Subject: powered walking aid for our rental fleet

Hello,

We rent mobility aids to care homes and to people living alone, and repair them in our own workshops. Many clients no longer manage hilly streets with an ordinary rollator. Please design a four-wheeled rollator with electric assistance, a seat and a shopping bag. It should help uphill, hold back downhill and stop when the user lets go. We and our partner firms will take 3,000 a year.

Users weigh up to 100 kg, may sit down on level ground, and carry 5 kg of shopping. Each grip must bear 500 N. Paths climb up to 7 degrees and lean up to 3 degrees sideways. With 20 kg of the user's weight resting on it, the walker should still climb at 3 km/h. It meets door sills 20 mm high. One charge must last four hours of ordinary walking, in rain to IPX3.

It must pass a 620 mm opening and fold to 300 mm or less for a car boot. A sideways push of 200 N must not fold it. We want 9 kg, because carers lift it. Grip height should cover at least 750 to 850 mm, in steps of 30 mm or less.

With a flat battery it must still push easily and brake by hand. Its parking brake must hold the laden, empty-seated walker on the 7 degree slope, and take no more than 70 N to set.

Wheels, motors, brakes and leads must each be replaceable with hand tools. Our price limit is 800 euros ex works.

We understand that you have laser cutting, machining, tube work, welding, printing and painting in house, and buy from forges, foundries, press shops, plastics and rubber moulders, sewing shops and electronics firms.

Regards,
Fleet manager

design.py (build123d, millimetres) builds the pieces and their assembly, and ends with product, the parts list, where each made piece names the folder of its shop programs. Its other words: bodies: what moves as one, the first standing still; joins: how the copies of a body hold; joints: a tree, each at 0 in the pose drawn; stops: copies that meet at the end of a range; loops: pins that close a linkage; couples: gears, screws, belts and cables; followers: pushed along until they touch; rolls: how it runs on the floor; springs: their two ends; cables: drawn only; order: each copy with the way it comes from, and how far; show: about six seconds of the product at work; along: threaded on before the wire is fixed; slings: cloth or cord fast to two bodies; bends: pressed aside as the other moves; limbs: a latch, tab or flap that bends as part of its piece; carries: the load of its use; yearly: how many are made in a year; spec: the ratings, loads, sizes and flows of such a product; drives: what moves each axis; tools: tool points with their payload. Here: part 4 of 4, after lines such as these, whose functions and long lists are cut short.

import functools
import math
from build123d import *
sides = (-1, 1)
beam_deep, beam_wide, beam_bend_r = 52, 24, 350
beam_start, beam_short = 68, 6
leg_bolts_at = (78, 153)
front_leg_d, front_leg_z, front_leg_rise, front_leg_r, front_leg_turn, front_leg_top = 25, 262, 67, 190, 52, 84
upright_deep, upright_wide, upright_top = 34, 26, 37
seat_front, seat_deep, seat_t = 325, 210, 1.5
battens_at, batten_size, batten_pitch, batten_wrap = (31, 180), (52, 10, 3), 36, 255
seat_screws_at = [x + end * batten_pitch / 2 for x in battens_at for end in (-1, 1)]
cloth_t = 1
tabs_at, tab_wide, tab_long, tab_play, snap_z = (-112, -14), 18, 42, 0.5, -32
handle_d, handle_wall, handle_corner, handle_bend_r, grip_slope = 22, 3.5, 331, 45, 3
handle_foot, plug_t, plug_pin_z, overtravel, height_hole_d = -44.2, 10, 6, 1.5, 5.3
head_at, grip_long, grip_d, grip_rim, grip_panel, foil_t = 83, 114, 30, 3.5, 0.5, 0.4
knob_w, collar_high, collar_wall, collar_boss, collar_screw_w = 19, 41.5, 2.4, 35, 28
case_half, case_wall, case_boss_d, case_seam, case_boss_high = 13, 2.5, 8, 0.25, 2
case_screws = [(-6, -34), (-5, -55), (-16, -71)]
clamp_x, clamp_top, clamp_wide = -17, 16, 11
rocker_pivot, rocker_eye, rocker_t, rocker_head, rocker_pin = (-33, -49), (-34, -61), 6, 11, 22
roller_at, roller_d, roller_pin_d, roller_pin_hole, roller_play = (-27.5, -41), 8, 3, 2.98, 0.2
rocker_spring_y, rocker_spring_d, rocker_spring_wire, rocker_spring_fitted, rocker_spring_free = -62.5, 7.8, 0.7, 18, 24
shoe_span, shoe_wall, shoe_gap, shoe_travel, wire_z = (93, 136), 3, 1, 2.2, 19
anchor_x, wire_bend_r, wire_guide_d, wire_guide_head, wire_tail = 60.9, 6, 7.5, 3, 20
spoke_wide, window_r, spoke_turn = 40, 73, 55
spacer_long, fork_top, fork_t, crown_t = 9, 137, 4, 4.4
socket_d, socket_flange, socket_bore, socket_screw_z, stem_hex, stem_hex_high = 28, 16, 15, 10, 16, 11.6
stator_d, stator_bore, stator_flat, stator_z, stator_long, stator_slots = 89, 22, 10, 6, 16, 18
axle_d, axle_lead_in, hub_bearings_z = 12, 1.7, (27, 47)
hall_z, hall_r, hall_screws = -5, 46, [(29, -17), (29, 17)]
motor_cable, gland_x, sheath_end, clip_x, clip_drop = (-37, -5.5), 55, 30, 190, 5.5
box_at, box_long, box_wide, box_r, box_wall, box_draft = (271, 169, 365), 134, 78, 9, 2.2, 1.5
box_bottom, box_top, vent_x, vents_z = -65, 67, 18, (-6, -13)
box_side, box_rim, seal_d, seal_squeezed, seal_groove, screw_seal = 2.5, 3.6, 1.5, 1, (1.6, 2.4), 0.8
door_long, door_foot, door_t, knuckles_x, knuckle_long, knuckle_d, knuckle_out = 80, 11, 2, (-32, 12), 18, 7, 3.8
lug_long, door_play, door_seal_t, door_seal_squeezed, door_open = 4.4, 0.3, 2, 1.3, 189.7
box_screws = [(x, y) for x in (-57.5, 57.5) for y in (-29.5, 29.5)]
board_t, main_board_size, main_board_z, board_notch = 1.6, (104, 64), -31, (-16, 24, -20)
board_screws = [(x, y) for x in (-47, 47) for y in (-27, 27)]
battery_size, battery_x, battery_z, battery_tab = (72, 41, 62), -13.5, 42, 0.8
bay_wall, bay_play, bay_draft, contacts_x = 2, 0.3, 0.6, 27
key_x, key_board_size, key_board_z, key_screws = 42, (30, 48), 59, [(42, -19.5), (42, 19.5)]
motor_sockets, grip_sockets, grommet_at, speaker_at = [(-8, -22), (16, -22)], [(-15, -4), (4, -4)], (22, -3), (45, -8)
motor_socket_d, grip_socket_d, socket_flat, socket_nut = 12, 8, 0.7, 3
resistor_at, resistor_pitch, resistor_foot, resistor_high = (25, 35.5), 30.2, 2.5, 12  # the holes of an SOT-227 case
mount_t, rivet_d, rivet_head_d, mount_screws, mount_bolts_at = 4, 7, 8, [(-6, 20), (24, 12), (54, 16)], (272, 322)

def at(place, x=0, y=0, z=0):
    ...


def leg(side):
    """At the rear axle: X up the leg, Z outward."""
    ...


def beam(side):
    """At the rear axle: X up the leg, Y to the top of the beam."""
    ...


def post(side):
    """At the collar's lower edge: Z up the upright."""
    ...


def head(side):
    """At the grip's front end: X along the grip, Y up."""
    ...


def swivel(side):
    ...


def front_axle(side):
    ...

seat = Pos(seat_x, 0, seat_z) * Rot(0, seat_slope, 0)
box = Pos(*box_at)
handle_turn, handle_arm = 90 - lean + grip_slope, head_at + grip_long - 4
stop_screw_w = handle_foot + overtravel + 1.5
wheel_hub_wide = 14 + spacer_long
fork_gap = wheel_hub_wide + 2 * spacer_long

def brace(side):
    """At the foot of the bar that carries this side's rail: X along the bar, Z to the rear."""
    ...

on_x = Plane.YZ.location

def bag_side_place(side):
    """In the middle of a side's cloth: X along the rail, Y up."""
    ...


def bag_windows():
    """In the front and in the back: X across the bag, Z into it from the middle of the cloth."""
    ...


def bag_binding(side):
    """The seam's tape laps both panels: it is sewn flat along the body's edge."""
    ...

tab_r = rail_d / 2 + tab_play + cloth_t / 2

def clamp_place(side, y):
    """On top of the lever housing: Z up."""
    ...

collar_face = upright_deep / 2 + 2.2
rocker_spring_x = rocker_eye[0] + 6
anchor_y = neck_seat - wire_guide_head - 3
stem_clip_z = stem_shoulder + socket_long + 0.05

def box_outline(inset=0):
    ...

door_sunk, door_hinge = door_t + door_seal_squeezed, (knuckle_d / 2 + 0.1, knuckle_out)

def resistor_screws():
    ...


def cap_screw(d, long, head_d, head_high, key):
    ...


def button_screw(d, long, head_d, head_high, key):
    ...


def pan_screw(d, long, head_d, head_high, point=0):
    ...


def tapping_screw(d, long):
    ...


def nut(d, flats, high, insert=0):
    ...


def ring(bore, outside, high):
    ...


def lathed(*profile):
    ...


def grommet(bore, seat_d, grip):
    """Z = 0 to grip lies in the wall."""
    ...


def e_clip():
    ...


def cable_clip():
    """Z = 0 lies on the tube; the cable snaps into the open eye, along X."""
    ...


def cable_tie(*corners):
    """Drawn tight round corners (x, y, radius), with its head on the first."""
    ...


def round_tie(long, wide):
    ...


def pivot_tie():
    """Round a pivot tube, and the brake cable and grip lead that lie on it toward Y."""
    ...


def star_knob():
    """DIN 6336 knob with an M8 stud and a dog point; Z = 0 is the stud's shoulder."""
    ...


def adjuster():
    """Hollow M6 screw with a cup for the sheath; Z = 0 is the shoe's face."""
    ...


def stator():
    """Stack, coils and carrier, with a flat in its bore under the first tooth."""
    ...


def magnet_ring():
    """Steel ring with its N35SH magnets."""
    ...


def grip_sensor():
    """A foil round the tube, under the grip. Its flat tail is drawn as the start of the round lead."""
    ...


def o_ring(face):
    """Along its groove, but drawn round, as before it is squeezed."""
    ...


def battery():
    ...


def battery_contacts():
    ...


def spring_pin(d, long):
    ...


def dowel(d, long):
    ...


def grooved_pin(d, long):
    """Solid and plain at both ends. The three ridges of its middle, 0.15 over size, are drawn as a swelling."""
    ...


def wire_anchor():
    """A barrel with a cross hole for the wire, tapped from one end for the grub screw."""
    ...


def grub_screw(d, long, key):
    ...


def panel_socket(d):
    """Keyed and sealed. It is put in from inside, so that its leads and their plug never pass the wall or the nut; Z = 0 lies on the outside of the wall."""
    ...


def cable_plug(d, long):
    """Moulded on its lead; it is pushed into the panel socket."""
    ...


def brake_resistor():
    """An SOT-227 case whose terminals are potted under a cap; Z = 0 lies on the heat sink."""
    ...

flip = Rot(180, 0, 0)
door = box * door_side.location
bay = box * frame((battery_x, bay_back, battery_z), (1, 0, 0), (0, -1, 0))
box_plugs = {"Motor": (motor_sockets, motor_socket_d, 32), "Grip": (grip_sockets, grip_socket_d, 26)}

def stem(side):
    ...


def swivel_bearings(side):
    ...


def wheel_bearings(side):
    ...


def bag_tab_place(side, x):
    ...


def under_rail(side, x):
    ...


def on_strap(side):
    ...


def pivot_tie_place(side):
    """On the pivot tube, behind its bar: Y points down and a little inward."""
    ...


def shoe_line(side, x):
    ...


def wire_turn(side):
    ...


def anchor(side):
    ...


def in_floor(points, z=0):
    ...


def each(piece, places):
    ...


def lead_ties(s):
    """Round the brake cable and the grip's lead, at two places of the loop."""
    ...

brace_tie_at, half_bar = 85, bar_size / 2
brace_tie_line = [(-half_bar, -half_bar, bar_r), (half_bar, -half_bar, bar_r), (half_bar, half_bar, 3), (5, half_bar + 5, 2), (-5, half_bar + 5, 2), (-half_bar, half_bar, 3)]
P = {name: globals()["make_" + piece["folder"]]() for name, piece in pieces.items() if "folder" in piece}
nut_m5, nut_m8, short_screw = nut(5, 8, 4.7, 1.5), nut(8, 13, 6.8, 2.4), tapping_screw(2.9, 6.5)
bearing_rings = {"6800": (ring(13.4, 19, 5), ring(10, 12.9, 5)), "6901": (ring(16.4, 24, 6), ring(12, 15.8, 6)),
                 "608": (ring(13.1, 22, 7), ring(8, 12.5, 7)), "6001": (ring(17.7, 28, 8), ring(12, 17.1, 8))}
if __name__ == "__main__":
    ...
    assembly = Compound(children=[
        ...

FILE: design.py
        seat * P["Bag body"],  # Bag body-1
        *each(P["Bag side"], [bag_side_place(s) for s in sides]),  # Bag side
        seat * bag_binding(-1),  # Left bag binding-1
        seat * bag_binding(1),  # Right bag binding-1
        seat * bag_windows()[0] * Pos(0, 0, cloth_t / 2) * P["Front mesh"],  # Front mesh-1
        seat * bag_windows()[1] * Pos(0, 0, cloth_t / 2) * P["Rear mesh"],  # Rear mesh-1
        *each(P["Bag tab"], [bag_tab_place(s, x) for s in sides for x in tabs_at]),  # Bag tab
        *each(lathed((0, -5.4), (2.5, -5.4, 2), (3.5, -3), (2, -3), (2, 0), (3.5, 0), (2.5, 2.4, 2), (0, 2.4)),
              [bag_tab_place(s, x) * Pos(0, 1.5 * cloth_t - tab_r, snap_z) * Rot(-90, 0, 0) for s in sides for x in tabs_at]),  # Bag rivet
        *each(P["Seat batten"], [under_rail(s, x) for s in sides for x in battens_at]),  # Seat batten
        *each(ring(4.3, 9, 0.8), [on_strap(s) for s in sides]),  # Strap washer
        *each(tapping_screw(3.5, 13), [place for s in sides for place in (*[under_rail(s, x) * Pos(0, 0, batten_size[2] + seat_t) for x in seat_screws_at], on_strap(s) * Pos(0, 0, 0.8))]),  # Cloth screw
        *each(P["Caster socket"], [swivel(s) for s in sides]),  # Caster socket
        *each(button_screw(4, 6, 7.6, 2.2, 2.5), [swivel(s) * Pos(0, h * front_leg_d / 2, socket_screw_z) * Rot(-90 * h, 0, 0) for s in sides for h in sides]),  # Socket screw, thread lock
        *each(bearing_rings["6901"][0], [swivel_bearings(s)[0] for s in sides]),  # Lower swivel bearing outer
        *each(bearing_rings["6901"][1], [swivel_bearings(s)[0] for s in sides]),  # Lower swivel bearing inner
        *each(bearing_rings["6800"][0], [swivel_bearings(s)[1] for s in sides]),  # Upper swivel bearing outer
        *each(bearing_rings["6800"][1], [swivel_bearings(s)[1] for s in sides]),  # Upper swivel bearing inner
        *each(P["Caster stem"], [stem(s) for s in sides]),  # Caster stem
        *each(e_clip(), [stem(s) * Pos(0, 0, stem_clip_z + 0.05) for s in sides]),  # Stem clip
        *each(P["Fork"], [Pos(*at(front_axle(s))) for s in sides]),  # Fork
        *each(P["Front wheel"], [front_axle(s) * Rot(0, 0, spoke_turn) for s in sides]),  # Front wheel
        *each(P["Front tyre"], [front_axle(s) for s in sides]),  # Front tyre
        *each(bearing_rings["608"][0], [place for s in sides for place in wheel_bearings(s)]),  # Wheel bearing outer
        *each(bearing_rings["608"][1], [place for s in sides for place in wheel_bearings(s)]),  # Wheel bearing inner
        *each(P["Wheel spacer"], [front_axle(s) * Pos(0, 0, z) for s in sides for z in (-fork_gap / 2, -spacer_long / 2, wheel_hub_wide / 2)]),  # Wheel spacer
        *each(lathed((4.1, 0), (4.8, 0), (5.04, 0.5), (5.04, fork_t), (4.1, fork_t)), [front_axle(s) * end * Pos(0, 0, fork_gap / 2) for s in sides for end in (Pos(), flip)]),  # Fork sleeve
        *each(button_screw(8, 60, 14, 4.4, 5), [front_axle(s) * Pos(0, 0, fork_gap / 2 + fork_t) for s in sides]),  # Front axle bolt
        *each(nut_m8, [front_axle(s) * flip * Pos(0, 0, fork_gap / 2 + fork_t) for s in sides]),  # Front axle nut
        leg(-1) * P["Left drive housing"],  # Left drive housing-1
        leg(1) * P["Right drive housing"],  # Right drive housing-1
        *each(cap_screw(5, 60, 8.5, 5, 4), [beam(s) * Pos(x, beam_deep / 2) * Rot(-90, 0, 0) for s in sides for x in leg_bolts_at]),  # Leg bolt
        *each(nut_m5, [beam(s) * Pos(x, -beam_deep / 2) * Rot(90, 0, 0) * Rot(0, 0, 30) for s in sides for x in leg_bolts_at]),  # Leg nut
        *each(P["Drive axle"], [leg(s) for s in sides]),  # Drive axle
        *each(lathed((2.5, -17), (3.3, -17), (3.6, -16), (3.6, 0), (4.8, 0), (4, 5), (2.5, 5)), [leg(s) * Pos(gland_x, s * motor_cable[0], motor_cable[1]) * on_x for s in sides]),  # Motor grommet
        *each(P["Hall board"], [leg(s) * Pos(0, 0, hall_z) for s in sides]),  # Hall board
        *each(short_screw, [leg(s) * Pos(*p, hall_z + board_t) for s in sides for p in hall_screws]),  # Hall screw
        *each(stator(), [leg(s) * Pos(0, 0, stator_z) for s in sides]),  # Stator
        *each(magnet_ring(), [leg(s) for s in sides]),  # Magnet ring
        *each(P["Wheel hub"], [leg(s) for s in sides]),  # Wheel hub
        *each(P["Hub seal"], [leg(s) for s in sides]),  # Hub seal
        *each(bearing_rings["6001"][0], [leg(s) * Pos(0, 0, z) for s in sides for z in hub_bearings_z]),  # Hub bearing outer
        *each(bearing_rings["6001"][1], [leg(s) * Pos(0, 0, z) for s in sides for z in hub_bearings_z]),  # Hub bearing inner
        *each(P["Axle spacer"], [leg(s) * Pos(0, 0, hub_bearings_z[0] + 8) for s in sides]),  # Axle spacer
        *each(ring(10.1, 16, 2), [leg(s) * Pos(0, 0, hub_bearings_z[1] + 8) for s in sides]),  # Axle washer
        *each(nut(10, 16, 5), [leg(s) * Pos(0, 0, hub_bearings_z[1] + 10) for s in sides]),  # Axle nut, thread lock
        *each(P["Rear tyre"], [leg(s) for s in sides]),  # Rear tyre
        *each(P["Hub cap"], [leg(s) for s in sides]),  # Hub cap
        leg(-1) * P["Left brake shoe"],  # Left brake shoe-1
        leg(1) * P["Right brake shoe"],  # Right brake shoe-1
        *each(P["Brake spring"], [shoe_line(s, beam_start) for s in sides]),  # Brake spring
        *each(adjuster(), [shoe_line(s, shoe_span[1]) for s in sides]),  # Cable adjuster
        *each(nut(6, 10, 3), [shoe_line(s, shoe_span[1]) for s in sides]),  # Jam nut
        *each(P["Wire guide"], [wire_turn(s) for s in sides]),  # Wire guide
        *each(wire_anchor(), [anchor(s) for s in sides]),  # Wire anchor
        *each(lathed((0.75, 0), (1.3, 0), (1.3, 11, 1), (0, 11), (0, 10), (0.75, 10)), [wire_turn(s) * Pos(0, anchor_y - wire_tail + 10) * Rot(90, 0, 0) for s in sides]),  # Wire end cap
        *each(grub_screw(4, 5, 2), [anchor(s) * Pos(0, 0, 5.75) for s in sides]),  # Anchor screw
        *each(P["Handle tube"], [post(s) for s in sides]),  # Handle tube
        *each(P["Guide plug"], [post(s) * Pos(0, 0, handle_foot) for s in sides]),  # Guide plug
        *each(spring_pin(4, 20), [post(s) * Pos(0, 0, handle_foot + plug_pin_z) * Plane.XZ.location for s in sides]),  # Plug pin
        *each(P["Collar"], [post(s) for s in sides]),  # Collar
        *each(lathed((4, -10), (4.5, -10), (4.5, 0), (4, 0)), [post(s) * Pos(collar_boss, 0, knob_w) * on_x for s in sides]),  # Knob insert
        *each(star_knob(), [post(s) * Pos(handle_d / 2, 0, knob_w) * on_x for s in sides]),  # Height knob
        *each(short_screw, [post(s) * Pos(-collar_face, 0, collar_screw_w) * on_x * flip for s in sides]),  # Collar screw
        *each(ring(3.2, 7, 0.5), [post(s) * Pos(upright_deep / 2, 0, stop_screw_w) * on_x for s in sides]),  # Stop washer
        *each(button_screw(3, 6, 5.7, 1.65, 2), [post(s) * Pos(upright_deep / 2 + 0.5, 0, stop_screw_w) * on_x for s in sides]),  # Stop screw, thread lock
        *each(grip_sensor(), [head(s) * on_x for s in sides]),  # Grip sensor
        *each(P["Grip"], [head(s) * on_x * Rot(0, 0, 90) for s in sides]),  # Grip
        *each(P["Grip disc"], [head(s) * Pos(handle_arm - head_at, 0) * on_x * flip for s in sides]),  # Grip disc
        *each(P["Lever case"], [head(s) for s in sides]),  # Lever case
        *each(P["Lever cover"], [head(s) for s in sides]),  # Lever cover
        *each(P["Brake lever"], [head(s) for s in sides]),  # Brake lever
        *each(P["Brake cam"], [head(s) for s in sides]),  # Brake cam
        *each(P["Rocker"], [head(s) for s in sides]),  # Rocker
        *each(dowel(4, rocker_pin), [head(s) * Pos(*rocker_pivot, -rocker_pin / 2) for s in sides]),  # Rocker pin
        *each(P["Brake roller"], [head(s) * Pos(*roller_at, -rocker_t / 2) for s in sides]),  # Brake roller
        *each(dowel(roller_pin_d, 12), [head(s) * Pos(*roller_at, -6) for s in sides]),  # Roller pin
        *each(P["Rocker spring"], [head(s) * Pos(rocker_spring_x, rocker_spring_y) * on_x for s in sides]),  # Rocker spring
        *each(lathed((0, -3), (2.2, -3), (2.5, -2.7), (2.5, 2.7), (2.2, 3), (0, 3)), [head(s) * Pos(*rocker_eye) for s in sides]),  # Wire nipple
        *each(lathed((1.2, 0), (4.2, 0), (4.2, 1.5), (3.5, 1.5), (3.5, 20), (2.6, 20), (2.6, 11), (1.2, 11)), [head(s) * Pos(-43, rocker_eye[1]) * on_x * flip for s in sides]),  # Sheath ferrule
        *each(pan_screw(4, 30, 8, 3.1), [head(s) * Pos(*p, case_half) for s in sides for p in case_screws]),  # Lever screw
        *each(nut(4, 7, 3.2), [head(s) * Pos(*p, -case_half) * flip for s in sides for p in case_screws]),  # Lever nut, thread lock
        *each(tapping_screw(4.2, 13), [clamp_place(s, clamp_top) for s in sides]),  # Clamp screw
        box * P["Box bracket"],  # Box bracket-1
        box * Pos(*resistor_at, box_bottom - mount_t) * Rot(0, 180, 0) * brake_resistor(),  # Brake resistor-1
        *each(button_screw(4, 6, 7.6, 2.2, 2.5), [place * flip for place in in_floor(resistor_screws(), -mount_t - resistor_foot)]),  # Resistor screw, thread lock
        *each(button_screw(5, 16, 9.5, 2.75, 3), [leg(1) * Pos(x, 0, beam_wide / 2 + mount_t) for x in mount_bolts_at]),  # Bracket bolt
        *each(lathed((2.5, -10), (3.2, -10), (3.53, -9), (3.53, -0.47), (rivet_head_d / 2, 0), (2.7, 0), (2.7, -4), (2.5, -4)),
              [leg(1) * Pos(x, 0, beam_wide / 2) for x in mount_bolts_at]),  # Rivet nut
        *each(tapping_screw(3.5, 13), [box * Pos(*p, box_bottom - mount_t) * flip for p in mount_screws]),  # Bracket screw
        box * P["Box base"],  # Box base-1
        box * Pos(0, 0, seal_squeezed / 2 - seal_groove[1]) * o_ring(box_outline(box_rim / 2)),  # Box seal-1
        box * P["Box top"],  # Box top-1
        *each(ring(2.7, 5.8, 1), [box * Pos(*p, -3) * flip for p in box_screws]),  # Screw seal
        *each(tapping_screw(2.9, 13), [box * Pos(*p, -3 - screw_seal) * flip for p in box_screws]),  # Box screw
        *each(panel_socket(motor_socket_d), in_floor(motor_sockets)),  # Motor socket
        *each(nut(motor_socket_d, 15, socket_nut), in_floor(motor_sockets, -socket_nut)),  # Motor socket nut
        *each(cable_plug(*box_plugs["Motor"][1:]), in_floor(motor_sockets)),  # Motor plug
        *each(panel_socket(grip_socket_d), in_floor(grip_sockets)),  # Grip socket
        *each(nut(grip_socket_d, 10, socket_nut), in_floor(grip_sockets, -socket_nut)),  # Grip socket nut
        *each(cable_plug(*box_plugs["Grip"][1:]), in_floor(grip_sockets)),  # Grip plug
        box * Pos(*grommet_at, box_bottom) * grommet(5, 9.3, box_wall),  # Box grommet-1
        box * Pos(*grommet_at, box_bottom + box_wall + 3.5) * round_tie(5, 5),  # Resistor lead tie-1
        *each(round_tie(7.6, 4.5), [place for s in sides for place in lead_ties(s)]),  # Grip lead tie
        *each(round_tie(5, 5), [leg(s) * Pos(sheath_end + 2, s * motor_cable[0], motor_cable[1]) * on_x * Rot(0, 0, 225 - 45 * s) for s in sides]),  # Drive tie
        *each(cable_tie(*brace_tie_line), [brace(s) * Pos(brace_tie_at, 0) * on_x for s in sides]),  # Brace tie
        *each(pivot_tie(), [pivot_tie_place(s) for s in sides]),  # Pivot tie
        *each(cable_clip(), [beam(s) * Pos(clip_x, -beam_deep / 2) * Rot(90, 0, 0) for s in sides]),  # Cable clip
        box * Pos(*speaker_at, box_bottom + box_wall) * lathed((9, 0), (11.5, 0), (11.5, 2), (6, 3), (6, 5), (0, 5), (0, 1), (9, 1)),  # Speaker-1
        box * Pos(0, 0, main_board_z) * P["Main board"],  # Main board-1
        *each(tapping_screw(2.9, 9.5), [box * Pos(*p, main_board_z + board_t) for p in board_screws]),  # Board screw
        box * Pos(0, 0, box_top - box_wall - 1) * P["Keypad"],  # Keypad-1
        box * Pos(0, 0, box_top) * P["Key film"],  # Key film-1
        box * Pos(0, 0, key_board_z) * P["Key board"],  # Key board-1
        *each(tapping_screw(2.2, 6.5), [box * Pos(*p, key_board_z) * flip for p in key_screws]),  # Key board screw
        bay * Pos(contacts_x, 0) * battery_contacts(),  # Battery contacts-1
        bay * battery(),  # Battery-1
        door * P["Battery door"],  # Battery door-1
        door * Pos(0, 0, -door_t - door_seal_t) * P["Door seal"],  # Door seal-1
        *each(grooved_pin(3, knuckle_long), [door * Pos(x - battery_x, *door_hinge) * on_x for x in knuckles_x]),  # Hinge pin
    ])
